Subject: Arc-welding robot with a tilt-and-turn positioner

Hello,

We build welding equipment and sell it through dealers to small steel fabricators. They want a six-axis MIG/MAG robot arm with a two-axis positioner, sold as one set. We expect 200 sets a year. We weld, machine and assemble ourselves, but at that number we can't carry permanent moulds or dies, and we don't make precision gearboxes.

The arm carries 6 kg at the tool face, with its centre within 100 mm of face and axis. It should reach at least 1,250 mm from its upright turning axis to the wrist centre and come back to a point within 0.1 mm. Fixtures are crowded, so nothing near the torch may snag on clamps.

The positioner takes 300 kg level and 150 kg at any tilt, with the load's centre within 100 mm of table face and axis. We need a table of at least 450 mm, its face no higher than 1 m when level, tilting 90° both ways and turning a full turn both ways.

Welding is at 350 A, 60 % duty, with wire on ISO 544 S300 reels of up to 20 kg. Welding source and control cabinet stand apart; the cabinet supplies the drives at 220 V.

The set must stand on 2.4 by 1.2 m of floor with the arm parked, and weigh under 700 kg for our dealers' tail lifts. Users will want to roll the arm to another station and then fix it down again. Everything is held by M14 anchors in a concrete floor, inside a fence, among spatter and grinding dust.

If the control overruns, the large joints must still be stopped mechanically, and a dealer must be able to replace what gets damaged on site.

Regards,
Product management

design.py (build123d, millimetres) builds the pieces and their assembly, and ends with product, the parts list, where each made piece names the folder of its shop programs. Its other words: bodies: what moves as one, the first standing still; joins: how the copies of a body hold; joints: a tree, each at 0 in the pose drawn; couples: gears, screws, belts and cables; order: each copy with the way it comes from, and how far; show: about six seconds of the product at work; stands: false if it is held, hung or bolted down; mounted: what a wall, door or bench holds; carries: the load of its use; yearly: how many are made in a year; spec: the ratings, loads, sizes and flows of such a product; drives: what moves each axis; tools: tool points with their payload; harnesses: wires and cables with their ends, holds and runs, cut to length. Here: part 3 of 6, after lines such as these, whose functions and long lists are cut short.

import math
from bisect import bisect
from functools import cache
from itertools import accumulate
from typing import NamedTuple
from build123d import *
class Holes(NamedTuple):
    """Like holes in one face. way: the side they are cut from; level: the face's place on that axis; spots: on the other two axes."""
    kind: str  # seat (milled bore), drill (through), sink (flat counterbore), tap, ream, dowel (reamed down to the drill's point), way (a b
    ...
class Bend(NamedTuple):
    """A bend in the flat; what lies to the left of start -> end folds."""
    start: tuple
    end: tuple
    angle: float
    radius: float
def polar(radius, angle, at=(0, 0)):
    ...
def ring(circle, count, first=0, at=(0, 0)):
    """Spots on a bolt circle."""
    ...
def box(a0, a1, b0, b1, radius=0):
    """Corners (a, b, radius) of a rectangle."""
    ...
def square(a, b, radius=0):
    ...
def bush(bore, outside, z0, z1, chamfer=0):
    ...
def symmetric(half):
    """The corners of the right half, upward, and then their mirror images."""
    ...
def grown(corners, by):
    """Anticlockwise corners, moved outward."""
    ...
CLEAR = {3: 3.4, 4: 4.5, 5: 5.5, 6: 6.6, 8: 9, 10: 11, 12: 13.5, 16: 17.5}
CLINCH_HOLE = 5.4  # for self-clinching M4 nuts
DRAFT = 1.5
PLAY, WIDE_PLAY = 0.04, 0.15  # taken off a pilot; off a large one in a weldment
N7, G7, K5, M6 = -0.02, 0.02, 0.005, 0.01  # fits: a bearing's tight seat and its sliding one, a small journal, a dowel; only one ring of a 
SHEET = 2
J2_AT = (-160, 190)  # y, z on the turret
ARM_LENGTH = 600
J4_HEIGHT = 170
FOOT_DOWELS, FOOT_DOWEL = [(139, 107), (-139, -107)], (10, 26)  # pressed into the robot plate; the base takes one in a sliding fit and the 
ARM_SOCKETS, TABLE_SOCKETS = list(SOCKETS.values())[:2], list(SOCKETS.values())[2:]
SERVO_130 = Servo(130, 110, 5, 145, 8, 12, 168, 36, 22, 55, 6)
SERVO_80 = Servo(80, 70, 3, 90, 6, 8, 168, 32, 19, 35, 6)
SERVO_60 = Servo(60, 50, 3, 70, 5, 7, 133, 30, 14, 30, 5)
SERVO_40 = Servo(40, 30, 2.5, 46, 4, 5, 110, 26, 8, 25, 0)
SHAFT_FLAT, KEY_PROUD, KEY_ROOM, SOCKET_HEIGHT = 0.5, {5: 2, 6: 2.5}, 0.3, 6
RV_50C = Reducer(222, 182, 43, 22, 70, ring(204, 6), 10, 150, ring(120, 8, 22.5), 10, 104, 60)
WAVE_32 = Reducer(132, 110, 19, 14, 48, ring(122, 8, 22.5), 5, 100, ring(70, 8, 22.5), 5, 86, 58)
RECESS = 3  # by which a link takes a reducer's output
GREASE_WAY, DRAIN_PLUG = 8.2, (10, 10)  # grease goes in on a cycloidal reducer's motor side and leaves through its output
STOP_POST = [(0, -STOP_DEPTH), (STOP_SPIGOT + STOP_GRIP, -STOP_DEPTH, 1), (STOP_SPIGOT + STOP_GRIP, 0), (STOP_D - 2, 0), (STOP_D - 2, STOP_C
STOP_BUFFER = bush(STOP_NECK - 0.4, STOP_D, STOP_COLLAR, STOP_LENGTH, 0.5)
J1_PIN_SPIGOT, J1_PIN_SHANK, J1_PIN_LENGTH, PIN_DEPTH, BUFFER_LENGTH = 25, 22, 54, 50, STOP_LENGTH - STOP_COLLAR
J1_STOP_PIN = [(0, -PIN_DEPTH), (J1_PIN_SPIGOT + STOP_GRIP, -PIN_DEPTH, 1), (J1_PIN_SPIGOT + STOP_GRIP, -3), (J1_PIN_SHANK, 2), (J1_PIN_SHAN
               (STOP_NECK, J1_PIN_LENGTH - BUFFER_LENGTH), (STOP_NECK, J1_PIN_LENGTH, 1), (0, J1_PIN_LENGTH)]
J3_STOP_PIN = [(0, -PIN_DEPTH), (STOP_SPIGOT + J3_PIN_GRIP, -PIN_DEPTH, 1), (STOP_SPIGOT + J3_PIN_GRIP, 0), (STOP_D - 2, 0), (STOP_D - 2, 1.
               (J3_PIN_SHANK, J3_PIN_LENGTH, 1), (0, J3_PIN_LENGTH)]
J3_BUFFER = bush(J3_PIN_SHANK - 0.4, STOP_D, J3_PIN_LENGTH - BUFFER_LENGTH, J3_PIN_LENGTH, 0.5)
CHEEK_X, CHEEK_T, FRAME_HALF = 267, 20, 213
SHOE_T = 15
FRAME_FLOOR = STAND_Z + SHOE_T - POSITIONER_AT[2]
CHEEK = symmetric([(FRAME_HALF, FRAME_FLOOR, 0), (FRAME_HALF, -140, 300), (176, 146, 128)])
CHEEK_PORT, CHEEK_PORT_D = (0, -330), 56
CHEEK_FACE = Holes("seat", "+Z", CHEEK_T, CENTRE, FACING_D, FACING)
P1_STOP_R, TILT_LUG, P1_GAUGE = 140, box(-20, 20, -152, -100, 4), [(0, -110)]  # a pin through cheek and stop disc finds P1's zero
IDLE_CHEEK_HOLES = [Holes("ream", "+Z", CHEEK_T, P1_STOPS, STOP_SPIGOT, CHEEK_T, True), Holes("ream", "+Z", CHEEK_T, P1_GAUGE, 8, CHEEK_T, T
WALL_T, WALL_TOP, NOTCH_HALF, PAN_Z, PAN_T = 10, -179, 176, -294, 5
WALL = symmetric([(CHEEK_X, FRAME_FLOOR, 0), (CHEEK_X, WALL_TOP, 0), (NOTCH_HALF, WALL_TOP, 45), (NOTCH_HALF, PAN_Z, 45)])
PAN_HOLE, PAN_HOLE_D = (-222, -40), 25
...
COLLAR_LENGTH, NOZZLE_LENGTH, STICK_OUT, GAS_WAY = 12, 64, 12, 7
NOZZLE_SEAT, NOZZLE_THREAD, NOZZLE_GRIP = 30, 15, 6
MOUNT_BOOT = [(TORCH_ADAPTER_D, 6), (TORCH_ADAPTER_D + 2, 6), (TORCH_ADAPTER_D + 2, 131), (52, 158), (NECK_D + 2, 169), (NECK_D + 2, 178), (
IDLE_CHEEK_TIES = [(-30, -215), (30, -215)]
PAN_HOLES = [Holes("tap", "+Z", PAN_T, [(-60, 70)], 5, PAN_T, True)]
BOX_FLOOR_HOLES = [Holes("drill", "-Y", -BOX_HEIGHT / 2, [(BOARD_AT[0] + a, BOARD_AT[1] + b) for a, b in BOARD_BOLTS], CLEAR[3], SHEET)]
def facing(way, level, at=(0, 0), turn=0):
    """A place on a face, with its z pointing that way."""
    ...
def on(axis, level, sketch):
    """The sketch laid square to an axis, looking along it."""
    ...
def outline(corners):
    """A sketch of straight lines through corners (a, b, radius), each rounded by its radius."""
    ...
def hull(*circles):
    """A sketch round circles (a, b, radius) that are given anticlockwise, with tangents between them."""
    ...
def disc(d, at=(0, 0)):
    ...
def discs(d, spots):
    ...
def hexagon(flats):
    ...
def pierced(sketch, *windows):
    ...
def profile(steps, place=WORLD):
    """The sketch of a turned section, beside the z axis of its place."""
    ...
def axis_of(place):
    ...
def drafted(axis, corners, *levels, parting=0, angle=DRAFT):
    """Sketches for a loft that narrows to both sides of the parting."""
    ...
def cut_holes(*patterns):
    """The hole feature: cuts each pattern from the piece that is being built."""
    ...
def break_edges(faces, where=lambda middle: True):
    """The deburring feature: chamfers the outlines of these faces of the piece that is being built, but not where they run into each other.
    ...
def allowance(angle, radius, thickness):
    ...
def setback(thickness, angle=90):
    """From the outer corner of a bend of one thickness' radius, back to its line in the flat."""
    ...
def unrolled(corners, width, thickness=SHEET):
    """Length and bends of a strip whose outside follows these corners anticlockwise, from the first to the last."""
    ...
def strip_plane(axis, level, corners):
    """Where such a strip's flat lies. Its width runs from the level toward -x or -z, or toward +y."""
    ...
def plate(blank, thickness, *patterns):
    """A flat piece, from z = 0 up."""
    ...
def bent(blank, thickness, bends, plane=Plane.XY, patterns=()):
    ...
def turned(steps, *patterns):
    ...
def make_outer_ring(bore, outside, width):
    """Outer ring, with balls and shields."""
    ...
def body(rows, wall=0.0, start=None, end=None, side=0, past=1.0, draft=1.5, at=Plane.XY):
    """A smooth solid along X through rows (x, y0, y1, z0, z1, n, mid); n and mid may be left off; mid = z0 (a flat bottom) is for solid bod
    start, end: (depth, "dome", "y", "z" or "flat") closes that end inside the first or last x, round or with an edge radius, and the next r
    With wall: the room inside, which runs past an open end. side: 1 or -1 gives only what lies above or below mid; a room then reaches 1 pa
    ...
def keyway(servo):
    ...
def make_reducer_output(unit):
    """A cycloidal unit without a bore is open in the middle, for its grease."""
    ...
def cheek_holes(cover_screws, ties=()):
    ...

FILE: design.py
def make_idle_cheek():
    return plate(pierced(outline(CHEEK), disc(CHEEK_PORT_D, CHEEK_PORT)), CHEEK_T, CHEEK_FACE, *cheek_holes(HOOD_SCREWS, IDLE_CHEEK_TIES), *IDLE_CHEEK_HOLES, CHEEK_DOWELS)


def frame_wall(blank, *patterns):
    """Its foot and ends are welded; the free top edge is broken on both sides."""
    with BuildPart() as wall:
        extrude(blank, WALL_T, dir=(0, 0, 1))
        break_edges(wall.faces().filter_by(Plane.XY), lambda middle: abs(middle.X) < CHEEK_X - 1 and middle.Y > FRAME_FLOOR + 1)
        cut_holes(*patterns)
    return wall.part


def make_front_wall():
    return frame_wall(outline(WALL))


def rear_wall_blank():
    windows = [Pos(*at) * outline(square(*socket.window[::-1], 3)) for socket, at in zip(TABLE_SOCKETS, WALL_SOCKETS)]
    return pierced(outline(WALL), *windows, disc(WELD_SOCKET_D + 0.5, RETURN_SOCKET))


def make_rear_wall():
    return frame_wall(rear_wall_blank(), *WALL_HOLES)


def make_floor_pan():
    return plate(pierced(outline(square(2 * CHEEK_X, 2 * (FRAME_HALF - WALL_T), 8)), disc(PAN_HOLE_D + 0.5, PAN_HOLE)), PAN_T, *PAN_HOLES)


def make_frame_shoe():
    return plate(pierced(outline(square(*SHOE, 3)), *discs(15, SHOE_BOLTS)), SHOE_T)


def make_end_disc():
    return plate(disc(END_DISC_D), END_DISC_T, *END_DISC_HOLES, END_DISC_DRAIN)


def make_stop_disc():
    """The cradle's idle end, with the lug that meets the tilt stops."""
    return plate(pierced((disc(END_DISC_D) + outline(TILT_LUG)).faces()[0], disc(END_DISC_BORE)), END_DISC_T, *STOP_DISC_HOLES)


def make_cradle_plate():
    blank = (disc(CRADLE_D) + outline(square(2 * CRADLE_HALF, CRADLE_WIDTH))).faces()[0]
    return plate(pierced(blank, *discs(22, BRUSHES)), CRADLE_T, CRADLE_FACE, CRADLE_MARK, *CRADLE_HOLES)


def make_cradle_rib():
    return plate(outline(RIB), RIB_T, *RIB_HOLES)


def make_motor_adapter():
    return turned(ADAPTER, *ADAPTER_HOLES)

def make_trunnion():
    return turned(TRUNNION, *TRUNNION_HOLES)


def make_bearing_housing():
    return turned(BEARING_HOUSING, *HOUSING_HOLES)


def make_table_hub():
    return turned(TABLE_HUB, *TABLE_HUB_HOLES, HUB_MARK, HUB_GREASE_WAY, HUB_DRAIN)


def make_table_insulator():
    return turned(INSULATOR, *INSULATOR_HOLES)


def make_table():
    return plate(disc(TABLE_D), TABLE_T, *TABLE_HOLES)


def make_bolt_sleeve():
    return turned(BOLT_SLEEVE)


def make_dowel_cup():
    return turned(DOWEL_CUP)


def make_table_plug():
    return turned(TABLE_PLUG)


def make_brush_holder():
    with BuildPart() as holder:
        revolve(profile(BRUSH_HOLDER), Axis.Z)
        extrude(on("Z", TERMINAL_SEAT, outline(TERMINAL_POCKET)), HOLDER_FLOOR - TERMINAL_SEAT, mode=Mode.SUBTRACT)
        cut_holes(*HOLDER_HOLES)
    return holder.part


def make_return_brush():
    """The block, its copper braid and the braid's threaded end."""
    with BuildPart() as brush:
        revolve(profile(BRUSH), Axis.Z)
        extrude(on("Z", HOLDER_FLOOR, hexagon(BRUSH_HEXAGON[0])), BRUSH_HEXAGON[1])
    return brush.part


def make_brush_terminal():
    with BuildPart() as terminal:
        revolve(profile(BRUSH_TERMINAL), Axis.Z)
        extrude(outline(square(BRUSH_D, TERMINAL_FLATS)), -TERMINAL_END, both=True, mode=Mode.INTERSECT)
        cut_holes(*TERMINAL_HOLES)
    return terminal.part


def make_bus_bar():
    return plate(pierced(hull(*[(*at, BUS_BAR[0] / 2) for at in BRUSHES]), *discs(CLEAR[8], BRUSHES)), BUS_BAR[1])


def make_brush_spring():
    """It presses with 47 N. Drawn as its envelope"""
    return turned(bush(BRUSH_SPRING["outer"] - 2 * BRUSH_SPRING["wire"], BRUSH_SPRING["outer"], 0, BRUSH_SPRING["fitted_length"]))


def press_louvres(*places):
    """The louvre feature: each place lies on the sheet's outer face, with z outward and the opening toward -y."""
    length, width, height = LOUVRE
    wedge = Solid.extrude(on("X", -length / 2, outline([(-width / 2, -SHEET), (width / 2, -SHEET), (width / 2, 0), (-width / 2, height)])), (length, 0, 0))
    hips = Solid.extrude(on("Y", -width / 2, outline(symmetric([(length / 2, -SHEET, 0), (length / 2, 0, 0), (length / 2 - height, height, 0)]))), (0, width, 0))
    hood = (wedge & hips).solid()
    with Locations(*places):
        add(hood)
        add(Pos(0, 0, -SHEET) * hood, mode=Mode.SUBTRACT)


def louvre_rows(top):
    return [top - k * LOUVRE_PITCH for k in range(LOUVRE_COUNT)]


def hood_section(inset=0):
    """The idle side's hood, open below."""
    return [(a, HOOD_FLOOR if not radius else b, radius) for a, b, radius in grown(HOOD_BRIM, -BRIM_WIDTH + 2 - inset)]


def make_hood_brim():
    return plate(outline(HOOD_BRIM + hood_section(SHEET + 3)[::-1]).cut(*discs(CLEAR[6], HOOD_SCREWS)).faces()[0], BRIM_T)


def hood_wrap_sheet():
    width = HOOD_DEPTH - BRIM_T - SHEET
    length, bends = unrolled(hood_section(), width)
    return outline(box(0, length, 0, width)), SHEET, bends, strip_plane("Z", width, hood_section())


def make_hood_wrap():
    return bent(*hood_wrap_sheet())


def hood_face(corners):
    with BuildPart() as face:
        extrude(outline(corners), SHEET)
        break_edges(face.faces().sort_by(Axis.Z)[-1:])
    return face.part


def make_hood_face():
    return hood_face(hood_section())


def make_motor_hood_brim():
    return plate(pierced(outline(grown(MOTOR_HOOD[1:-1], BRIM_WIDTH)), outline(grown(MOTOR_HOOD[1:-1], -SHEET - 1)), *discs(CLEAR[6], MOTOR_HOOD_SCREWS)), BRIM_T)


def motor_hood_wrap_sheet():
    """One half, from the middle of the underside to the middle of the top."""
    corners, width = [(0, *MOTOR_HOOD[0][1:])] + MOTOR_HOOD[1:4] + [(0, MOTOR_HOOD[3][1], 0)], MOTOR_HOOD_DEPTH - BRIM_T - SHEET
    length, bends = unrolled(corners, width)
    return outline(box(0, length, 0, width)), SHEET, bends, strip_plane("Z", width / 2, corners)


def motor_hood_louvres():
    return [Plane((MOTOR_HOOD[2][0], b, 0), x_dir=(0, 0, -1), z_dir=(1, 0, 0)).location for b in louvre_rows(MOTOR_HOOD_LOUVRES)]


def make_motor_hood_wrap():
    with BuildPart() as wrap:
        add(bent(*motor_hood_wrap_sheet()))
        press_louvres(*motor_hood_louvres())
    return wrap.part


def make_motor_hood_face():
    return hood_face(MOTOR_HOOD[1:-1])


def skirt_louvres():
    return [Pos(SKIRT_LOUVRES[0], b, SHEET) for b in louvre_rows(SKIRT_LOUVRES[1])]


def make_skirt_face():
    with BuildPart() as face:
        extrude(outline([corner[:2] for corner in SKIRT]), SHEET)
        press_louvres(*skirt_louvres())
    return face.part


def skirt_trough_sheet():
    """The underside of one half of the skirt round the table's motor."""
    corners, width = [(a, min(b, TROUGH_TOP), radius) for a, b, radius in SKIRT[3:] + SKIRT[:3]], SKIRT_DEPTH - SHEET - SKIRT_SEAM
    length, bends = unrolled(corners, width)
    return outline(box(0, length, 0, width)), SHEET, bends, strip_plane("Y", SHEET - SKIRT_DEPTH, corners)


def make_skirt_trough():
    return bent(*skirt_trough_sheet())


def make_skirt_side():
    """It is notched to the inside of a wing."""
    notch = grown([(WING[0][0], 2 * CRADLE_Z, 0), *WING[1:3], (10, WING[3][1], 0), (10, 2 * CRADLE_Z, 0)], -SHEET)
    return plate(pierced(outline(box(SHEET - SKIRT_DEPTH, -SKIRT_SEAM, TROUGH_TOP, SKIRT[2][1])), outline(notch)), SHEET)


def skirt_wing_sheet():
    length, bends = unrolled(WING, WING_LENGTH)
    holes = discs(6, [(WING[0][1] - z, x - SKIRT_HALF) for x, z in WING_SCREWS])
    return pierced(outline(box(0, length, 0, WING_LENGTH)), *holes), SHEET, bends, strip_plane("X", WING_LENGTH, WING)


def make_skirt_wing():
    return bent(*skirt_wing_sheet())


# ---------------------------------------------------------------- base and turret

def gear_outline(module, teeth):
    """Involute teeth of 20 degrees; the first lies on +x."""
    pitch = module * teeth / 2
    base, root, tip = pitch * math.cos(math.radians(20)), pitch - 1.25 * module, pitch + 1.1 * module
    involute = lambda radius: math.degrees(math.sqrt((radius / base) ** 2 - 1) - math.acos(base / radius))
    half = lambda radius: math.degrees((math.pi / 2 - BACKLASH) * module / 2 / pitch) + involute(pitch) - involute(max(radius, base))
    radii, edges = [max(root, base), pitch + 0.1 * module, tip], []
    for k in range(teeth):
        middle, following = 360 * k / teeth, 360 * (k + 1) / teeth
        for side in (-1, 1):
            edges.append(Edge.make_three_point_arc(*(polar(radius, middle + side * half(radius)) for radius in radii)))
            edges += [Edge.make_line(*(polar(radius, middle + side * half(base)) for radius in (root, base)))] if root < base else []
        edges += [Edge.make_line(polar(tip, middle - half(tip)), polar(tip, middle + half(tip))), Edge.make_line(polar(root, middle + half(root)), polar(root, following - half(root)))]
    return Face(Wire(edges))


def cut_teeth(module, teeth, z0, z1):
    extrude(on("Z", z0, disc(module * (teeth + 4))).cut(on("Z", z0, gear_outline(module, teeth))), z1 - z0, dir=(0, 0, 1), mode=Mode.SUBTRACT)


@cache
def base_skin():
    with BuildPart() as skin:
        loft(drafted("Z", FOOT, 0, FOOT_T), ruled=True)
        revolve(profile([(0, FOOT_T), (DRUM_D + 6, FOOT_T), (DRUM_D, FOOT_T + 3), (DRUM_TOP_D, DRUM_H, 3), (0, DRUM_H)]), Axis.Z)
        loft(drafted("Z", box(DUCT[0][0], DUCT[1][0], 0, DUCT_END + 7), FOOT_T, DUCT_TOP, parting=FOOT_T, angle=1.1), ruled=True)
        loft(drafted("Z", J1_STOP_BOSS, DUCT_TOP - 2, J1_STOP_Z, parting=DUCT_TOP - 2), ruled=True)
        split(bisect_by=Plane.XZ.offset(-DUCT_END))
    return skin.part


@cache
def base_room():
    """What the core leaves: the cable room with its duct, and the reducer's well above the deck."""
    low, high, boss, deck = DRUM_D - 2 * BASE_WALL, DRUM_TOP_D - 2 * BASE_WALL, J1_FACE - BASE_BOSS_T, J1_FACE - 2
    with BuildPart() as room:
        revolve(profile([(0, 0), (low - 14, 0), (low - 14, FOOT_T - 8), (low, FOOT_T), (low - 5, deck - BASE_DECK_T, 6), (BASE_BOSS_D + 20, deck - BASE_DECK_T), (BASE_BOSS_D - 16, boss), (BASE_BORE, boss),
                         (BASE_BORE, J1_FACE + RECESS), (BASE_BOSS_D, J1_FACE + RECESS), (BASE_BOSS_D + 10, deck), (high + 3, deck, 5), (high, DRUM_H), (0, DRUM_H)]), Axis.Z)
        extrude(on("Y", 100, outline(box(DUCT[0][0] + BASE_WALL + 2, DUCT[1][0] - BASE_WALL - 2, FOOT_T + BASE_WALL, deck - BASE_DECK_T - 8, 10))), DUCT_END - DUCT_END_T - 100)
        extrude(on("Z", 100, pierced(outline(box(DUCT[0][0] + BASE_WALL + 3, DUCT[1][0] - BASE_WALL - 3, 135, DUCT_END - DUCT_END_T, 6)), disc(DRUM_D))), DUCT_TOP - BASE_WALL - 100)
        extrude(on("Y", DUCT_END - 20, outline(DUCT_WINDOW)), 30)
        extrude(on("Z", J1_STOP_Z, pierced(outline(J1_STOP_BOSS), disc(DRUM_TOP_D))), PIN_DEPTH + BASE_WALL, dir=(0, 0, -1), mode=Mode.SUBTRACT)
        extrude(on("X", -BASE_BORE / 2 - 4, outline(GREASE_RIB)), (BASE_BORE - DRUM_D) / 2, mode=Mode.SUBTRACT)
    return room.part


def foot_slot():
    """It lies along the line between the dowels, and takes up the error of their pitch."""
    x, y = FOOT_DOWELS[1]
    return hull(*[(*at, FOOT_LOCATOR.d / 2) for at in ring(FOOT_SLOT, 2, math.degrees(math.atan2(y, x)), (x, y))])


def make_base():
    with BuildPart() as base:
        add(base_skin())
        add(base_room(), mode=Mode.SUBTRACT)
        extrude(foot_slot(), FOOT_LOCATOR.depth, dir=(0, 0, 1), mode=Mode.SUBTRACT)
        cut_holes(*BASE_HOLES)
    return base.part


def make_stop_post():
    return turned(STOP_POST)


def make_stop_buffer():
    """Drawn at its free size; it is stretched over the post."""
    return turned(STOP_BUFFER)


def make_j1_stop_pin():
    return turned(J1_STOP_PIN)


def make_j3_stop_pin():
    return turned(J3_STOP_PIN)


def make_j3_buffer():
    """Drawn at its free size; it is stretched over the pin."""
    return turned(J3_BUFFER)


def make_stop_pad():
    return plate(outline(square(*STOP_PAD[:2], 1)), STOP_PAD[2])


def make_wire_eyelet():
    return turned(WIRE_EYELET)


def tray_sheet(width, height, depth, *windows):
    """A tray of these outer sizes. Its four flanges meet edge to edge; the corners and their reliefs are TIG welded shut."""
    a, b, zone = width / 2 - setback(SHEET), height / 2 - setback(SHEET), allowance(90, SHEET, SHEET) / 2
    reach, ends, edges = depth - setback(SHEET), (a - zone - 0.5, b - zone - 0.5), (width / 2 - SHEET - 0.2, height / 2 - SHEET - 0.2)
    flanges = [Rot(0, 0, turn) * outline(flange) for flange in (box(a + zone + 0.5, a + reach, -edges[1], edges[1]), box(-edges[0], edges[0], b + zone + 0.5, b + reach)) for turn in (0, 180)]
    blank = (outline(square(2 * (a + reach), 2 * ends[1])) + [outline(square(2 * ends[0], 2 * (b + reach))), *flanges]).faces()[0]
    lines = [((-ends[0], b), (ends[0], b)), ((ends[0], -b), (-ends[0], -b)), ((a, ends[1]), (a, -ends[1])), ((-a, -ends[1]), (-a, ends[1]))]
    return pierced(blank, *windows), SHEET, [Bend(*line, 90, SHEET) for line in lines]


def connector_box_sheet():
    fittings = [disc(d + 0.5, (BOX_WIDTH / 2 + depth - 2 * setback(SHEET), up)) for d, (up, depth) in ((WELD_SOCKET_D, WELD_SOCKET_AT), (12, GAS_INLET_AT))]
    return tray_sheet(BOX_WIDTH, BOX_HEIGHT, BOX_DEPTH, Pos(0, -BOX_Z) * outline(DUCT_WINDOW), *fittings, *discs(CLEAR[5], [(-x, z - BOX_Z) for x, z in BOX_BOLTS + [BASE_EARTH]]))


def make_connector_box():
    return bent(*connector_box_sheet(), patterns=BOX_FLOOR_HOLES)


def connector_panel_sheet():
    width, height = (size + 2 * (SHEET + PANEL_PLAY) for size in (BOX_WIDTH, BOX_HEIGHT))
    return tray_sheet(width, height, PANEL_LIP, *[Pos(*at) * outline(square(*socket.window, 3)) for socket, at in zip(ARM_SOCKETS, PANEL_SOCKETS)],
                      *discs(CLEAR[6], PANEL_BOLTS))


def make_connector_panel():
    return bent(*connector_panel_sheet(), patterns=PANEL_HOLES)


def make_panel_gasket():
    """Drawn at its free thickness; the box's rim squeezes it by a third."""
    rim = square(BOX_WIDTH, BOX_HEIGHT, 2)
    return plate(pierced(outline(rim), outline(grown(rim, -GASKET[0]))), GASKET[1])


@cache
def make_clinch_nut():
    return turned([(4, -0.9), (CLINCH_HOLE, -0.9), (CLINCH_HOLE, 0), (7.9, 0), (7.9, 2), (4, 2)])


def make_earth_stud():
    d, length = EARTH_STUD
    return turned([(0, 0), (d, 0), (d, length, 0.6), (0, length)])


def shoulder_outline(radius, less=0):
    """The shoulder barrel's section, with the lobe that holds the motor's plugs."""
    return hull((0, 0, radius), *[(*polar(LOBE_REACH, LOBE_ANGLE + side * LOBE_SPREAD), LOBE_R - less) for side in (-1, 1)])


NECK_PLANE = Plane((0, 0, 0), x_dir=(0, 0, 1), z_dir=(1, 0, 0))
J2_AXIS = facing("+X", 0, J2_AT)


@cache
def turret_skin():
    ridge = DISC_D / 2 * math.tan(math.radians(1.1))
    with BuildPart() as skin:
        revolve(profile(bush(0, DISC_D, 0, DISC_T + ridge + 1)), Axis.Z)
        extrude(on("Y", 0, outline(symmetric([(DISC_D, -1, 0), (DISC_D, DISC_T - ridge, 0), (0, DISC_T + ridge, 0)]))), DISC_D, both=True, mode=Mode.INTERSECT)
        revolve(profile([(0, 1), (CENTRE_BOSS_D + 20, 1), (CENTRE_BOSS_D - 10, CENTRE_BOSS_Z), (0, CENTRE_BOSS_Z + 3)]), Axis.Z)
        extrude(on("Z", 2, outline(J1_MOTOR_PAD)), J1_MOTOR_Z - 2)
        add(body(NECK, at=NECK_PLANE))
        revolve(profile([(0, BARREL_X[0]), *zip(BARREL_D, BARREL_X), (0, BARREL_X[2])], J2_AXIS), axis_of(J2_AXIS))
        loft([J2_AXIS * Pos(0, 0, x) * shoulder_outline(d / 2 - 1, less) for x, d, less in zip(BARREL_X[1:], BARREL_D[1:], (-3, 0))], ruled=True)
        loft([J2_AXIS * sketch for sketch in drafted("Z", grown(J2_STOP, -STOP_PAD_X * math.tan(math.radians(DRAFT))), J2_STOP_NOSE, 0)], ruled=True)
        extrude(J2_AXIS * on("Z", BARREL_X[0], outline(box(-DOG_REACH, -90, -DOG_HALF, DOG_HALF, 2))), ZERO_BLOCK_END - BARREL_X[0])
        loft(drafted("X", TURRET_DOG, -TURRET_DOG_HALF, 0, TURRET_DOG_HALF), ruled=True)
    return skin.part


@cache
def gear_case():
    """What hangs under the turret's web: the gear case, and bosses for the posts."""
    with BuildPart() as case:
        extrude(on("Z", J1_FLANGE, hull((0, 0, GEAR_CASE_D / 2), (*J1_MOTOR_AT, PINION_CASE_D / 2))), DISC_WEB - J1_FLANGE)
        for at in REEL_POSTS + TURRET_CLAMP_BOLTS:
            extrude(hull((0.7 * at[0], 0.7 * at[1], 14), (*at, 13)), DISC_WEB, dir=(0, 0, 1))
    return case.part


@cache
def turret_room():
    """The neck's hollow, with its rear window and its way into the lobe."""
    with BuildPart() as room:
        add(body(NECK, NECK_WALL, at=NECK_PLANE))
        split(bisect_by=Plane.XY.offset(CENTRE_BOSS_Z + 2))
        revolve(profile(NECK_ROOF, J2_AXIS), axis_of(J2_AXIS), mode=Mode.SUBTRACT)
        extrude(J2_AXIS * Pos(0, 0, LOBE_FLOOR) * shoulder_outline(60, 7), BARREL_X[2] - LOBE_FLOOR, dir=(1, 0, 0))
        extrude(on("Y", -68, outline(NECK_WINDOW)), 46)
        extrude(on("Y", -68, outline([(max(x, 12), z, radius) for x, z, radius in NECK_WINDOW])), -30)
    return room.part


def make_turret():
    with BuildPart() as turret:
        add(turret_skin())
        revolve(profile(bush(0, DISC_D - 2 * DISC_RIM, -DISC_WEB, DISC_WEB, 3)), Axis.Z, mode=Mode.SUBTRACT)
        add(gear_case())
        add(turret_room(), mode=Mode.SUBTRACT)
        cut_holes(BARREL_FACE)
        cut_holes(*TURRET_HOLES)
    return turret.part


def make_grease_nipple():
    with BuildPart() as nipple:
        extrude(hexagon(9), 4)
        revolve(profile(NIPPLE_THREAD + NIPPLE_HEAD), Axis.Z)
    return nipple.part


def make_angled_nipple():
    """Its head leans 45 degrees away from the motor."""
    head = Pos(0, 0, 7) * Rot(0, -45, 0)
    with BuildPart() as nipple:
        extrude(hexagon(9), 11)
        revolve(profile(NIPPLE_THREAD + [(6, 1), (0, 1)]), Axis.Z)
        revolve(profile([(0, 0), (6, 0)] + NIPPLE_HEAD, head), axis_of(head))
    return nipple.part


def shoulder_cover_body(wall=0):
    top = J2_COVER[-1][0]
    return Solid.make_loft([(Pos(0, 0, min(height - wall / 3 * bool(height), top - wall)) * shoulder_outline(radius - wall, wall + (J2_COVER[0][1] - radius) / 2)).outer_wire() for height, radius in J2_COVER], ruled=True)


@cache
def shoulder_cover_room():
    with BuildPart() as room:
        add(shoulder_cover_body(COVER_WALL))
        for at in J2_COVER_BOLTS:
            loft([on("Z", z, disc(d, at)) for z, d in ((0, 22), (J2_COVER[-1][0], 26))], mode=Mode.SUBTRACT)
    return room.part


def make_shoulder_cover():
    with BuildPart() as cover:
        add(shoulder_cover_body())
        add(shoulder_cover_room(), mode=Mode.SUBTRACT)
        cut_holes(*J2_COVER_HOLES)
    return cover.part


def make_j1_reducer_output():
    with BuildPart() as carrier:
        add(make_reducer_output(RV_50C))
        cut_holes(SLEEVE_THREADS, Holes("drill", "+Z", 0, [J1_GREASE_AT], GREASE_WAY, RV_50C.length))
    return carrier.part


def make_centre_gear():
    with BuildPart() as gear:
        revolve(profile(CENTRE_GEAR), Axis.Z)
        cut_teeth(GEAR_MODULE, CENTRE_TEETH, 0, 2 * GEAR_WIDTH)
        cut_holes(*CENTRE_GEAR_HOLES)
    return gear.part

def make_j1_pinion():
    with BuildPart() as pinion:
        revolve(profile(PINION), Axis.Z)
        cut_teeth(GEAR_MODULE, PINION_TEETH, 0, PINION_LENGTH)
        extrude(keyway(SERVO_130), PINION_LENGTH, mode=Mode.SUBTRACT)
        cut_holes(*PINION_HOLES)
    return pinion.part


def make_cable_sleeve():
    return turned(CABLE_SLEEVE, *SLEEVE_HOLES)


def make_sleeve_liner():
    return turned(SLEEVE_LINER)


@cache
def make_lip_seal(bore, outside, width):
    """A radial shaft seal to DIN 3760, with its press allowance; its lip is drawn 0.35 into the shaft."""
    back = bore + 0.25 * (outside - bore)
    return turned([(bore - 0.7, 0.25 * width), (back, 0.1 * width), (back, 0.7 * width), (outside - 2.5, 0.7 * width), (outside - 2.5, 0), (outside + 0.3, 0), (outside + 0.3, width, 0.6), (bore + 1, width)])


def make_reel_post():
    return turned(bush(CLEAR[10], REEL_POST_D, 0, REEL_POST_H, 0.5))


def reel_arm_sheet():
    """An angle: the web lies in the sketch as y and z, and the foot folds toward +x."""
    y0, y1, height = REEL_ARM
    floor = TURRET_SEAT_Z + REEL_POST_H
    line = floor + setback(REEL_T)
    flat = lambda x: line - (x - setback(REEL_T))
    holes = discs(CLEAR[10], [(y, flat(x - REEL_X)) for x, y in REEL_POSTS]) + discs(CLEAR[8], ring(36, 2, 0, SPINDLE_AT))
    foot_end = y0 + REEL_POSTS[0][1] + REEL_POSTS[1][1]
    corners = [(y0, flat(REEL_FOOT), 5), (foot_end, flat(REEL_FOOT), 5), (foot_end, floor + 17, 3), (y1, floor + 9, 20), (y1, floor + height, 20), (y0, floor + height, 3)]
    return pierced(outline(corners), *holes), REEL_T, [Bend((foot_end, line), (y0, line), 90, REEL_T)]


def make_reel_arm():
    return bent(*reel_arm_sheet(), patterns=REEL_ARM_HOLES)


def guide_arm_sheet():
    blank = pierced(outline(GUIDE_ARM), disc(EYELET_D + 0.5, EYELET_AT), *discs(CLEAR[8], ring(36, 2, 0, SPINDLE_AT)))
    return blank, GUIDE_T, [Bend((GUIDE_BEND_Y, GUIDE_ARM[4][1]), (GUIDE_BEND_Y, GUIDE_ARM[3][1]), GUIDE_ANGLE, GUIDE_T)]


def make_guide_arm():
    blank = bent(*guide_arm_sheet())
    with BuildPart() as arm:
        add(blank)
        break_edges([face for face in arm.faces() if all(abs(edge.length - GUIDE_T) > 1e-4 for edge in face.edges())])  # both broad sides
    return arm.part


def make_reel_axle():
    return turned(REEL_AXLE, AXLE_THREADS)


def make_reel_hub():
    """It turns with the reel, by its driving pin; a sprung latch keeps the reel on."""
    end = REEL_SEAT + REEL_WIDTH
    with BuildPart() as hub:
        revolve(profile(REEL_HUB), Axis.Z)
        extrude(on("Z", REEL_SEAT, hull((0, -26, 10), (*REEL_DRIVE_AT, 7))), 7, dir=(0, 0, -1))
        extrude(on("Z", REEL_SEAT, disc(9, REEL_DRIVE_AT)), 20)
        extrude(on("X", 0, outline([(17, end), (38, end), (17, end + 16)])), 4, both=True)
    return hub.part


@cache
def make_dowel(d, length):
    return turned(bush(0, d + M6, 0, length, 0.1 * d))


@cache
def make_grommet(bore, hole, sheet):
    """It lies in a sheet that runs from z = 0 up."""
    rim = hole + 10
    return turned([(bore, -3, 1), (rim, -3, 1.5), (rim, 0), (hole, 0), (hole, sheet), (rim, sheet), (rim, sheet + 3, 1.5), (bore, sheet + 3, 1)])


# ---------------------------------------------------------------- lower arm

ARM_PLANE = Plane((0, 0, 0), x_dir=(0, 0, 1), z_dir=(0, 1, 0))


def cast_lug(along_axis, along_pull):
    """A lug of the lower arm, from its outlines as seen along the joint's axis and along the pattern's pull."""
    reach = max(corner[0] for corner in along_axis) + 1
    with BuildPart() as lug:
        loft(drafted("Y", along_pull, -reach, 0, reach), ruled=True)
        extrude(on("X", 0, outline(along_axis)), ARM_PAD_X, mode=Mode.INTERSECT)
    return lug.part


@cache
def lower_arm_skin():
    with BuildPart() as skin:
        add(body(ARM_ROWS, start=(ARM_ROWS[0][4], "y"), end=(ARM_ROWS[-1][4], "y"), at=ARM_PLANE))
        revolve(profile(HUB_BEVEL, facing("+X", 0, turn=180)), Axis.X, 180, mode=Mode.SUBTRACT)
        for z, face, d in ARM_COLLARS:
            extrude(on("X", face, disc(d, (0, z))), -30)
        for _, z in ARM_TIES:
            loft(drafted("Y", box(ARM_PAD_X - 3, ARM_PAD_X + 20, z - ARM_PAD[1] / 2, z + ARM_PAD[1] / 2), -4, 0, ARM_PAD[0]), ruled=True)
        loft(drafted("Y", ARM_DOG, -DOG_REACH, -92, parting=-92), ruled=True)
        loft(drafted("Y", INDEX_BLOCK, -INDEX_REACH, -66, parting=-66), ruled=True)
        add(cast_lug(HEEL, box(*HEEL_X, -10, J2_STOP_R[1])))
        head = facing("+X", 0, (0, ARM_LENGTH), J3_LUG_ANGLE)
        revolve(profile(J3_LUG, head), axis_of(head), J3_LUG_SPAN)
    return skin.part


@cache
def lower_arm_room():
    """The shank's hollow, open into the bolt pockets on the outer side."""
    with BuildPart() as room:
        add(body(ARM_ROWS[2:7], ARM_WALL, past=-5, at=ARM_PLANE))
        for at in ARM_TIES:
            extrude(on("X", ARM_PAD_X, disc(ARM_PAD[1] - 6, at)), 17, mode=Mode.SUBTRACT)
        for z, floor, radius, throat_z, throat_floor, throat in ARM_POCKETS:
            revolve(profile(bush(0, 2 * radius, 0, floor - ARM_PAD_X, 4), facing("-X", floor, (0, z))), axis_of(facing("-X", floor, (0, z))))
            extrude(on("X", throat_floor, hull((0, z, radius - 10), (0, throat_z, throat))), ARM_PAD_X - throat_floor)
    return room.part


def make_lower_arm():
    with BuildPart() as arm:
        add(lower_arm_skin())
        add(lower_arm_room(), mode=Mode.SUBTRACT)
        split(bisect_by=Plane.YZ.offset(ARM_PAD_X))
        cut_holes(*ARM_HOLES)
    return arm.part


# ---------------------------------------------------------------- elbow

J3_AXIS, J4_AXIS = facing("+X", 0), facing("+Y", 0, J4_AT)


@cache
def elbow_skin():
    with BuildPart() as skin:
        loft(drafted("X", GEAR_HOUSE, -90, ELBOW_PARTING, 90, parting=ELBOW_PARTING, angle=1.1), ruled=True)
        extrude(on("Y", ELBOW_FRONT, outline(GEAR_HOUSE_END)), 200, mode=Mode.INTERSECT)
        loft(drafted("X", FRONT_PLATE, ELBOW_PARTING, FRONT_PLATE_X, parting=ELBOW_PARTING, angle=1.1), ruled=True)
        loft(drafted("X", WING_BOX, WING_X, ELBOW_PARTING, parting=ELBOW_PARTING, angle=1.1), ruled=True)
        loft(drafted("X", STRUT, STRUT_X, ELBOW_PARTING, parting=ELBOW_PARTING), ruled=True)
        loft(drafted("X", STRUT_POCKET, STRUT_X, ELBOW_PARTING - STRUT_WEB, parting=STRUT_X, angle=3), ruled=True, mode=Mode.SUBTRACT)
        revolve(profile([(0, HUB_RIM), (HUB_DS[0], HUB_RIM), (HUB_DS[1], ELBOW_PARTING), (0, ELBOW_PARTING)], J3_AXIS), Axis.X)
        inner, outer = ({x: J3_BOSS_D / 2 + (x - seat) * math.tan(math.radians(DRAFT)) for x in (seat - 2, ELBOW_PARTING)} for seat in J3_STOP_X)
        loft([on("X", x, hull(*[(*at, radius) for at in (J3_BOSS_ROOT, *J3_STOPS)])) for x, radius in inner.items()], ruled=True)
        loft([on("X", x, disc(2 * radius, J3_STOPS[1])) for x, radius in outer.items()], ruled=True)
        loft(drafted("X", square(SERVO_80.side + 6, SERVO_80.side + 6, 8), ELBOW_PARTING, J3_MOTOR_X, parting=ELBOW_PARTING), ruled=True)
        extrude(on("Y", NOSE_Y, disc(NOSE_D, J4_AT)), 30)
        case = on("Y", 0, Pos(*J4_AT) * hull(*BELT_CASE))
        loft([Pos(0, ELBOW_BACK) * case, Pos(0, ELBOW_BACK - BELT_CASE_T) * Rot(0, 0, 1.1) * case], ruled=True)
    return skin.part


def junction_room():
    return pierced(outline(grown(WING_BOX, -WING_WALL - 2)), *discs(14, WING_BOLTS))


@cache
def elbow_room():
    """The room round J4's input tube, the hollow under it, and the junction box."""
    front, back = J4_FACE + WAVE_32.back + 18, ELBOW_BACK - 15
    with BuildPart() as room:
        extrude(on("X", WING_X, junction_room()), 92)
        revolve(profile(bush(0, 128, front, back, 4), J4_AXIS), axis_of(J4_AXIS))
        extrude(on("X", -22, outline([(-140, 62, 6), (back - 2, 62, 6), (back - 2, 150, 0), (-190, 150, 0), (-190, 96, 6)])), 66)
        extrude(on("X", -20, outline([(-150, 82, 6), (back + 4, 82, 6), (back + 4, 110, 4), (back - 1, 120, 4), (back - 1, 205, 8), (front + 1, 205, 8), (front + 1, 102, 8)])), -56)
    return room.part


def make_elbow():
    with BuildPart() as elbow:
        add(elbow_skin())
        add(elbow_room(), mode=Mode.SUBTRACT)
        extrude(on("Y", ELBOW_BACK, outline(box(-100, 160, 100, 260))), 30, mode=Mode.SUBTRACT)
        extrude(on("Y", ELBOW_BACK, Pos(*J4_AT) * outline(J4_MOTOR_WINDOW)), -BELT_CASE_T, mode=Mode.SUBTRACT)
        extrude(on("Z", FEEDER_PAD_Z, outline(box(-100, 0, FEEDER_BRACKET[0] - 4, 110))), 10, mode=Mode.SUBTRACT)
        extrude(on("Y", ELBOW_FRONT + 3, hull((WING_X, WING_GROOVE[1], 3), (*WING_GROOVE, 3))), -8, mode=Mode.SUBTRACT)
        cut_holes(*ELBOW_HOLES, *ELBOW_MARKS)
    return elbow.part


def make_junction_lid():
    return plate(pierced(outline(LID), disc(LID_GROMMET[1], JUNCTION_IN), *discs(CLEAR[4], WING_BOLTS)), LID_T, *LID_HOLES)


def belt_case_outline(less=0):
    return hull(*[(a, b, radius - less) for a, b, radius in BELT_CASE])


def belt_cover_body(wall=0):
    with BuildPart() as solid:
        loft([belt_case_outline(wall), on("Z", BELT_COVER_H - wall, belt_case_outline(wall + 1))], ruled=True)
    return solid.part


@cache
def belt_cover_room():
    with BuildPart() as room:
        add(belt_cover_body(COVER_WALL))
        for at in BELT_COVER_BOLTS:
            loft([on("Z", z, disc(d, at)) for z, d in ((0, 12), (BELT_COVER_H, 15))], mode=Mode.SUBTRACT)
        extrude([on("Z", BELT_COVER_H, boss) for boss in discs(12, BELT_COVER_TIES)], -TIE_BOSS_T, mode=Mode.SUBTRACT)
        revolve(profile([(0, BELT_COVER_H - 8), (82, BELT_COVER_H - 8), (90, BELT_COVER_H), (0, BELT_COVER_H)]), Axis.Z, mode=Mode.SUBTRACT)
    return room.part


def make_belt_cover():
    with BuildPart() as cover:
        add(belt_cover_body())
        add(belt_cover_room(), mode=Mode.SUBTRACT)
        cut_holes(*BELT_COVER_HOLES)
    return cover.part


def make_guide_tube():
    return turned(GUIDE_TUBE, *GUIDE_HOLES)


def j4_key_ends(middle=0):
    width, _, length = J4_KEY
    return ring(length - width, 2, 90, (0, middle))


def make_j4_key():
    return plate(hull(*[(*at, J4_KEY[0] / 2) for at in j4_key_ends()]), J4_KEY[1])


def make_j4_input_tube():
    with BuildPart() as tube:
        revolve(profile(J4_TUBE), Axis.Z)
        extrude(on("Y", -J4_KEY_FLOOR, hull(*[(*at, J4_KEY[0] / 2) for at in j4_key_ends(J4_KEY_Z)])), -J4_KEY[1], mode=Mode.SUBTRACT)
        cut_holes(*J4_TUBE_HOLES)
    return tube.part


def motor_plate_holes(servo, thickness):
    return [Holes("tap", "+Z", thickness, ring(servo.circle, 4, 45), servo.screw, thickness, True)]


def motor_plate(corners, thickness, servo, bolts):
    """It slides on slots to tension the belt."""
    slots = [hull((a - 1.5, b, CLEAR[servo.screw] / 2), (a + 1.5, b, CLEAR[servo.screw] / 2)) for a, b in bolts]
    return plate(pierced(outline(corners), disc(servo.pilot + 0.3), *slots), thickness, *motor_plate_holes(servo, thickness))


def make_j4_motor_plate():
    return motor_plate(J4_PLATE, J4_PLATE_T, SERVO_60, J4_PLATE_BOLTS)


def pulley_d(teeth):
    return round(teeth * BELT_PITCH / math.pi - 2 * PITCH_LINE, 2)


def pulley_section(teeth, bore, hub, ring_seat=False):
    """Teeth from z = 0, then one flange, then the hub; a seat for a second flange lies under z = 0."""
    d, end = pulley_d(teeth), PULLEY_FACE + 1 + PULLEY_HUB
    start = [(bore, -2, 0.3), (10.5, -2), (10.5, -1), (RING_SEAT + RING_GRIP, -1), (RING_SEAT + RING_GRIP, 0)] if ring_seat else [(bore, 0, 0.3)]
    return start + [(d, 0), (d, PULLEY_FACE), (d + 4, PULLEY_FACE), (d + 4, PULLEY_FACE + 1), (hub, PULLEY_FACE + 1), (hub, end, 0.5), (bore, end, 0.3)]


def pulley_holes(bore, hub):
    return [Holes("tap", "+X", hub / 2, [(0, PULLEY_FACE + 1 + PULLEY_HUB / 2)], 4, (hub - bore) / 2 + 1, True)]


PULLEYS = {"J4 pulley": (J4_TEETH, J4_PULLEY_BORE, 79), "J4 motor pulley": (J4_MOTOR_TEETH, SERVO_60.shaft, 31), "Wrist pulley": (WRIST_TEETH, SERVO_40.shaft, 20, True)}
PULLEY_KEYS = {"J4 pulley": (J4_KEY[0], J4_KEY_FLOOR + J4_KEY[1]), "J4 motor pulley": (SERVO_60.key, SERVO_60.shaft / 2 + KEY_PROUD[SERVO_60.key])}  # width; the key's back from the axis


def pulley(teeth, bore, hub, ring_seat=False, key=None):
    radius = pulley_d(teeth) / 2
    groove = hull((radius - GROOVE_DEPTH + GROOVE / 2, 0, GROOVE / 2), (radius + 3, 0, GROOVE / 2))
    with BuildPart() as wheel:
        revolve(profile(pulley_section(teeth, bore, hub, ring_seat)), Axis.Z)
        extrude([Rot(0, 0, 360 * k / teeth) * groove for k in range(teeth)], PULLEY_FACE, dir=(0, 0, 1), mode=Mode.SUBTRACT)
        if key:
            extrude(outline(box(0, key[1] + KEY_ROOM, -key[0] / 2, key[0] / 2)), PULLEY_FACE + 1 + PULLEY_HUB, mode=Mode.SUBTRACT)
        cut_holes(*pulley_holes(bore, hub))
    return wheel.part


def make_j4_pulley():
    return pulley(*PULLEYS["J4 pulley"], key=PULLEY_KEYS["J4 pulley"])


def make_j4_motor_pulley():
    return pulley(*PULLEYS["J4 motor pulley"], key=PULLEY_KEYS["J4 motor pulley"])


def make_belt(teeth, other_teeth, distance):
    loop = lambda more: hull((0, 0, pulley_d(teeth) / 2 + more), (distance, 0, pulley_d(other_teeth) / 2 + more))
    return plate(pierced(loop(BELT_BACK), loop(0.02)), BELT_WIDTH)


def feeder_bracket_sheet():
    """An angle: the web lies in the sketch as -y and z, and the foot folds toward -x."""
    y0, y1, top = FEEDER_BRACKET
    line = FEEDER_PAD_Z + setback(BRACKET_T)
    flat = lambda x: line - (BRACKET_X - x - setback(BRACKET_T))
    holes = discs(CLEAR[8], [(-y, flat(x)) for x, y in FEEDER_BOLTS]) + discs(FEEDER_BUSH_D, [(-y, z) for y, z in FEEDER_THREADS.spots])
    end, heel = flat(BRACKET_X - BRACKET_FOOT), y1 - 30
    return pierced(outline([(-heel, end, 5), (-y0, end, 5), (-y0, top, 8), (-40, top, 8), (-heel, line + 12, 5)]), *holes), BRACKET_T, [Bend((-y0, line), (-heel, line), 90, BRACKET_T)]


def make_feeder_bracket():
    return bent(*feeder_bracket_sheet(), patterns=[BRACKET_TIE])


def make_feeder_insulator():
    return plate(outline(FEEDER_PLATE), FEEDER_PLATE_T, *FEEDER_PLATE_HOLES)


def shoulder_bush(screw, hole, wall, collar, collar_t):
    return turned([(screw + 0.1, 0.2 - wall), (hole - 0.1, 0.2 - wall), (hole - 0.1, 0), (collar, 0), (collar, collar_t), (screw + 0.1, collar_t)])


def make_feeder_bush():
    return shoulder_bush(6, FEEDER_BUSH_D - 0.2, BRACKET_T, 16, FEEDER_BUSH_T)


def make_wire_feeder():
    """A bought two-roll drive with its gear motor, pressure arm, gas valve and torch block, about J3."""
    deck = FEEDER_X + 14
    with BuildPart() as feeder:
        extrude(on("X", FEEDER_X, outline(box(22, 148, 104, 232, 14))), 14)
        extrude(on("X", FEEDER_X, disc(58, (116, 165))), -80)  # gear motor
        extrude(on("Y", FEEDER_SOCKET[1], Pos(*FEEDER_SOCKET[::2]) * outline(square(18, 16, 2))), 12)
        for z in (J4_HEIGHT - 21, J4_HEIGHT + 21):  # feed and pressure roll
            roll = facing("+X", deck, (88, z))
            revolve(profile([(0, 0), (40, 0), (40, 22, 1), (20, 22), (20, 36, 3), (0, 36)], roll), axis_of(roll))
        extrude(on("X", deck, outline(box(26, 62, J4_HEIGHT - 52, J4_HEIGHT + 36, 5))), 32)  # torch block
        extrude(on("X", deck, outline(box(114, 144, J4_HEIGHT - 14, J4_HEIGHT + 14, 4))), 26)  # inlet block
        extrude(on("X", deck, hull((44, 214, 10), (134, 222, 6))), 25)  # pressure arm
        extrude(on("X", deck, outline(box(112, FEEDER_GAS[1], 109, 136, 3))), 30)  # gas valve
        knob = facing("+Z", J4_HEIGHT + 10, (4, 128))
        revolve(profile([(0, 0), (8, 0), (8, 52), (22, 52, 2), (22, 92, 4), (0, 92)], knob), axis_of(knob))
        revolve(profile(bush(0, 22, FEEDER_NOSE[1], 30, 1), J4_AXIS), axis_of(J4_AXIS))
        revolve(profile([(3, 140), (18, 140), (18, 164, 1), (WIRE_CONDUIT, 164, 0.5), (WIRE_CONDUIT, 148), (3, 148)], J4_AXIS), axis_of(J4_AXIS))
        cut_holes(FEEDER_THREADS, FEEDER_STUD)
    return feeder.part


# ---------------------------------------------------------------- forearm

BELLY_PLANE = Plane((0, 0, 0), x_dir=(0, 1, 0), z_dir=(1, 0, 0))


@cache
def forearm_skin():
    with BuildPart() as skin:
        loft([on("X", x, outline(grown(FOREARM_SIDE, crown))) for x, crown in ((-FORK_OUT, 0), (4 - FORK_OUT, 2), (0, FORK_CROWN), (FORK_OUT - 4, 2), (FORK_OUT, 0))], ruled=True)
        add(body(BELLY, at=BELLY_PLANE))
        root = facing("-Y", ROOT_FACE + RECESS)
        revolve(profile([(0, 0), (ROOT_D, 0), (ROOT_D, ROOT_T - 3), (ROOT_D - 24, ROOT_T + 3), (0, ROOT_T + 3)], root), axis_of(root))
    return skin.part


@cache
def forearm_room():
    """The fork's gap, the torch cable's channel, the motor room, and the hole for the motors' leads with the seat of its lid."""
    half = CHANNEL / 2
    roof = [(MOTOR_ROOM[0][0] - 14, half + 1), (MOTOR_ROOM[0][0], ROOM_FLOOR), (CHANNEL_END - 2, ROOM_FLOOR), (CHANNEL_END + 2, half + 1)]
    with BuildPart() as room:
        extrude(on("Z", -75, outline([(-FORK_IN, -60, 0), (FORK_IN, -60, 0), (FORK_IN, FORK_ROOT, 34), (-FORK_IN, FORK_ROOT, 34)])), 190)
        extrude(on("Y", 0, disc(CHANNEL)), ROOT_FACE - ROOT_WEB)
        extrude(on("X", 0, outline(roof)), half, both=True, mode=Mode.SUBTRACT)
        extrude(outline(grown(ROOM_LID, 2)), ROOM_FLOOR)
        extrude(on("Z", -75, outline(box(1 - half, half - 1, 0, CHANNEL_END, half - 4))), 75)
        extrude(on("X", 0, outline(MOTOR_ROOM)), FORK_OUT, both=True)
        extrude(outline(LEAD_HOLE), WRIST_MOTOR_Z)
    return room.part


def forearm_pockets(over=0):
    return [Solid.make_loft([face.outer_wire() for face in drafted("X", corners, side * (FORK_OUT + over), side * (FORK_OUT - depth), parting=side * (FORK_OUT + 5), angle=3)], ruled=True)
            for corners, depth in SIDE_POCKETS for side in (-1, 1)]


def make_forearm():
    with BuildPart() as forearm:
        add(forearm_skin())
        add(forearm_room(), mode=Mode.SUBTRACT)
        add(forearm_pockets(), mode=Mode.SUBTRACT)
        cut_holes(*FOREARM_HOLES, *FOREARM_MARKS)
    return forearm.part


def side_cover_body(wall=0):
    skirt, shoulder, top = COVER_HEIGHTS
    levels = [(0, FOREARM_SIDE, 0), (skirt - wall / 4, FOREARM_SIDE, -0.5), (shoulder - wall / 2, COVER_FACE, 4), (top - wall, COVER_FACE, -1)]
    return Solid.make_loft([on("Z", z, outline(grown(corners, by - wall))).outer_wire() for z, corners, by in levels], ruled=True)


@cache
def side_cover_room():
    with BuildPart() as room:
        add(side_cover_body(COVER_WALL))
        for at in SIDE_COVER_BOLTS:
            loft([on("Z", z, disc(d, at)) for z, d in ((0, 16), (COVER_HEIGHTS[2], 18))], mode=Mode.SUBTRACT)
    return room.part


def side_cover_holes(side):
    spots = [(y, side * z) for y, z in SIDE_COVER_BOLTS]
    return [Holes("drill", "+Z", SIDE_COVER_SEAT, spots, CLEAR[4], SIDE_COVER_SEAT), Holes("sink", "+Z", COVER_HEIGHTS[2], spots, 10, COVER_HEIGHTS[2] - SIDE_COVER_SEAT)]


def side_cover(side):
    """side: 1 for the left cover, -1 for the right one."""
    with BuildPart() as cover:
        add(side_cover_body())
        add(side_cover_room(), mode=Mode.SUBTRACT)
        if side < 0:
            mirror(about=Plane.XZ, mode=Mode.REPLACE)
        cut_holes(*side_cover_holes(side))
    return cover.part


def make_left_cover():
    return side_cover(1)


def make_right_cover():
    return side_cover(-1)


def room_lid_pockets():
    """For the leads' slack, for the grommet, and for the way through it."""
    return [outline(LEAD_HOLE)] + [Pos(0, LEAD_GROMMET_Y) * outline(corners) for corners in (GROMMET_SEAT, square(LEAD_NOTCH, 3 * LEAD_GROMMET[2], 3))]

def make_motor_room_lid():
    with BuildPart() as lid:
        extrude(outline(ROOM_LID), ROOM_LID_H)
        for pocket in room_lid_pockets():
            extrude(on("Z", ROOM_LID_FLOOR, pocket), ROOM_LID_H, mode=Mode.SUBTRACT)
        cut_holes(*ROOM_LID_HOLES)
    return lid.part


def make_lead_grommet():
    """Drawn at its free height; the lid squeezes it by 1."""
    with BuildPart() as grommet:
        extrude(on("Y", 0, outline(GROMMET_SEAT)), LEAD_GROMMET[1] / 2, both=True)
        extrude(disc(LEAD_BORE), LEAD_GROMMET[2], both=True, mode=Mode.SUBTRACT)
    return grommet.part


def make_wrist_motor_plate():
    return motor_plate(WRIST_PLATE, WRIST_PLATE_T, SERVO_40, WRIST_PLATE_BOLTS)


def make_wrist_pulley():
    return pulley(*PULLEYS["Wrist pulley"])


def pulley_ring_section():
    return bush(RING_SEAT, pulley_d(WRIST_TEETH) + 4, -1, 0)


def make_pulley_ring():
    return turned(pulley_ring_section())


# ---------------------------------------------------------------- wrist

@cache
def wrist_body_skin():
    with BuildPart() as skin:
        extrude(on("X", -WRIST_HALF, outline(TOWER)), WRIST_HALF)
        extrude(on("Z", 0, outline([(-WRIST_HALF, -40), (TOWER_FACE, -40), (TOWER_FACE + 1, 0), (TOWER_FACE, 40), (-WRIST_HALF, 40)])), -DRUM_FLOOR, both=True, mode=Mode.INTERSECT)
        revolve(profile([(0, DRUM_FLOOR), (WRIST_D, DRUM_FLOOR), (WRIST_D, DRUM_TOP - 2, 3), (0, DRUM_TOP + 2)]), Axis.Z)
        extrude(on("X", LUG_X, outline(LUG_PAD)), -23)
        split(bisect_by=Plane.YZ.offset(LUG_X), keep=Keep.BOTTOM)
    return skin.part


def make_wrist_body():
    with BuildPart() as wrist:
        add(wrist_body_skin())
        extrude(on("X", TOWER_FACE, outline(CAP_SEAT)), 5, mode=Mode.SUBTRACT)
        cut_holes(*WRIST_HOLES, WRIST_MARK)
    return wrist.part


def lug_outline():
    return hull((0, 0, LUG_R), (4 - LUG_WIDTH / 2, LUG_END + 4, 4), (LUG_WIDTH / 2 - 4, LUG_END + 4, 4))


def lug_slot():
    return hull(*[(*at, LUG_SLOT / 2) for at in ring(LUG_SLOT_TRAVEL, 2, 0, LUG_DOWELS[1])])


def make_wrist_lug():
    return plate(pierced(lug_outline(), lug_slot()), LUG_T, *LUG_HOLES, LUG_MARK)


def make_gear_cap():
    return turned(GEAR_CAP, *CAP_HOLES)


def make_bearing_seat():
    return turned(BEARING_SEAT, *SEAT_HOLES)


def make_seat_shim():
    return plate(pierced(disc(SEAT_D), disc(TIP_BORE + 0.5), *discs(CLEAR[4], SEAT_HOLES[0].spots)), SHIM_T)


def make_flanged_ring():
    with BuildPart() as outer:
        add(make_outer_ring(*SMALL_BEARING))
        revolve(profile(bush(SMALL_BEARING[1] - 1, BEARING_FLANGE[0], 0, BEARING_FLANGE[1])), Axis.Z)
    return outer.part


def cut_flats(flats):
    for z0, z1 in flats:
        extrude(on("Z", z0, outline(box(SMALL_SHAFT / 2 - SHAFT_FLAT, SMALL_SHAFT, -SMALL_SHAFT, SMALL_SHAFT))), z1 - z0, mode=Mode.SUBTRACT)


def make_cross_shaft():
    with BuildPart() as shaft:
        revolve(profile(bush(0, JOURNAL, 0, CROSS_SHAFT_LENGTH, 0.5)), Axis.Z)
        cut_flats(CROSS_SHAFT_FLATS)
    return shaft.part


def make_j6_pinion():
    with BuildPart() as pinion:
        revolve(profile(J6_PINION), Axis.Z)
        cut_teeth(1, J6_PINION_TEETH, J6_GEAR_Z, DRUM_ROOF)
        cut_flats(PINION_FLATS)
    return pinion.part


def make_j6_gear():
    with BuildPart() as gear:
        revolve(profile(J6_GEAR), Axis.Z)
        cut_teeth(1, J6_GEAR_TEETH, 0, 10)
        cut_holes(*J6_GEAR_HOLES)
    return gear.part


def spacer_section():
    return bush(13, SMALL_SEAT - PLAY, 0, SPACER_LENGTH, 0.3)


def make_bearing_spacer():
    return turned(spacer_section())


def make_mitre_gear():
    """A stock straight mitre gear of module 1, with its apex at the origin and its hub toward -z."""
    pitch, lean = MITRE_TEETH / 2, math.sqrt(0.5)
    toe = 1 - MITRE_FACE * lean / pitch
    heel = lambda height, half=0: Vector(pitch + height * lean, half, -pitch + height * lean)
    flank = [(-1.4, 0.9), (-0.6, 0.86), (0, 0.73), (0.5, 0.54), (1, 0.3)]  # height over the pitch cone, half thickness
    section = [heel(h, w) for h, w in flank] + [heel(h, -w) for h, w in reversed(flank)]
    root, rim = heel(-1.25), heel(-3)
    with BuildPart() as gear:
        revolve(profile([(SMALL_SHAFT, -MITRE_BACK), (10.5, -MITRE_BACK), (10.5, 1 - MITRE_BACK), (15, 1 - MITRE_BACK), (15, rim.Z), (2 * rim.X + 0.2, rim.Z), (2.02 * root.X, 1.01 * root.Z),
                         (1.98 * toe * root.X, 0.99 * toe * root.Z), (SMALL_SHAFT, 0.99 * toe * root.Z)]), Axis.Z)
        with PolarLocations(0, MITRE_TEETH):
            add(Solid.make_loft([Wire.make_polygon([p * share for p in section]) for share in (1, toe)], ruled=True))
        cut_holes(MITRE_THREAD)
    return gear.part


def make_tool_flange():
    return turned(TOOL_FLANGE, *FLANGE_HOLES, FLANGE_MARK)


# ---------------------------------------------------------------- torch

def make_torch_adapter():
    return turned(TORCH_ADAPTER, *TORCH_ADAPTER_HOLES)


def make_torch_body():
    """Flange, cable socket and stem, with the way for gas and wire."""
    return turned([(GAS_WAY, -2), (21.9, -2, 0.5), (21.9, TORCH_ADAPTER_T), (TORCH_ADAPTER_D, TORCH_ADAPTER_T), (TORCH_ADAPTER_D, TORCH_FACE, 0.5), (44, TORCH_FACE), (40, TORCH_FACE + 4), (18, TORCH_FACE + 6),
                   (18, 32), (30, 48), (30, SENSOR_Z), (16, SENSOR_Z), (16, SENSOR_Z + 14, 1), (GAS_WAY, SENSOR_Z + 14)],
                  Holes("drill", "+Z", TORCH_FACE, TORCH_BOLTS, CLEAR[4], TORCH_FLANGE_T), Holes("drill", "+Z", TORCH_FACE, TOOL_PIN_AT, TOOL_PIN[0] + G7, TORCH_FLANGE_T))


def make_shock_mount():
    with BuildPart() as mount:
        revolve(profile([(16, SENSOR_Z), (44, SENSOR_Z, 2), (44, SENSOR_END - 8, 2), (34, SENSOR_END - 8), (34, SENSOR_END), (16, SENSOR_END)]), Axis.Z)
        extrude(on("Z", SENSOR_Z, pierced(disc(60), hexagon(40))), SENSOR_END - SENSOR_Z, mode=Mode.SUBTRACT)
        extrude(on("Z", SENSOR_Z + 8, outline(box(-32, -12, -9, 9, 3))), 18)
    return mount.part


def make_torch_boot():
    """Drawn at its free length; the neck holder squeezes it by 1.5."""
    return turned(bush(20, 32, SENSOR_END - 1.5, BOOT_END, 2))


def make_mount_boot():
    return turned(MOUNT_BOOT)


def make_neck_holder():
    with BuildPart() as holder:
        revolve(profile([(GAS_WAY, SENSOR_END - 14), (16, SENSOR_END - 14, 1), (16, SENSOR_END), (20, SENSOR_END), (20, BOOT_END), (24, BOOT_END), (24, BOOT_END + 14), (28, BOOT_END + 16), (28, HOLDER_END, 2),
                         (NECK_D, HOLDER_END), (NECK_D, HOLDER_END - 20), (GAS_WAY, HOLDER_END - 20)]), Axis.Z)
        extrude(on("Z", HOLDER_END - 24, outline(box(11, 21, -7, 7, 2))), 22)  # clamp ears
        extrude(on("Y", 0, disc(9, (17, HOLDER_END - 15))), 12, both=True)
    return holder.part


NECK_END = Pos(NECK_R, 0, NECK_STRAIGHT) * Rot(0, NECK_ANGLE, 0) * Pos(-NECK_R, 0, NECK_TAIL)


def make_torch_neck():
    section = pierced(disc(NECK_D), disc(GAS_WAY))
    with BuildPart() as neck:
        extrude(on("Z", HOLDER_END - 20, section), NECK_STRAIGHT - HOLDER_END + 20)
        revolve(on("Z", NECK_STRAIGHT, section), Axis((NECK_R, 0, NECK_STRAIGHT), (0, 1, 0)), NECK_ANGLE)
        revolve(profile([(GAS_WAY, -NECK_TAIL), (NECK_D, -NECK_TAIL), (NECK_D, 0), (12, 0), (12, 8), (GAS_WAY, 8)], NECK_END), axis_of(NECK_END))
    return neck.part


def make_gas_diffuser():
    with BuildPart() as diffuser:
        revolve(profile([(12, 0), (18, 0, 1), (18, COLLAR_LENGTH), (12, COLLAR_LENGTH), (12, COLLAR_LENGTH + 10), (9, COLLAR_LENGTH + 12), (9, 48), (6, 48), (6, 8.5), (12, 8.5)]), Axis.Z)
        for axis in "XY":
            extrude(on(axis, 0, disc(2.5, (0, NOZZLE_SEAT + NOZZLE_GRIP + 2))), 6, both=True, mode=Mode.SUBTRACT)
    return diffuser.part


def make_contact_tip():
    end = COLLAR_LENGTH + NOZZLE_LENGTH
    return turned([(0, 41), (6, 41, 0.5), (6, 48), (8, 48), (8, end - 8), (5, end), (1.2, end), (1.2, end + STICK_OUT), (0, end + STICK_OUT)])


def make_nozzle_insulator():
    """It screws onto the live tip holder and carries the nozzle."""
    end = NOZZLE_SEAT + NOZZLE_GRIP
    return turned([(12, COLLAR_LENGTH), (18, COLLAR_LENGTH, 0.5), (18, NOZZLE_SEAT, 0.5), (NOZZLE_THREAD, NOZZLE_SEAT), (NOZZLE_THREAD, end, 0.3), (12, end)])


def make_gas_nozzle():
    end = COLLAR_LENGTH + NOZZLE_LENGTH
    return turned([(NOZZLE_THREAD, NOZZLE_SEAT), (18, NOZZLE_SEAT, 0.5), (18, end - 14), (14, end), (12, end), (NOZZLE_THREAD, end - 14)])
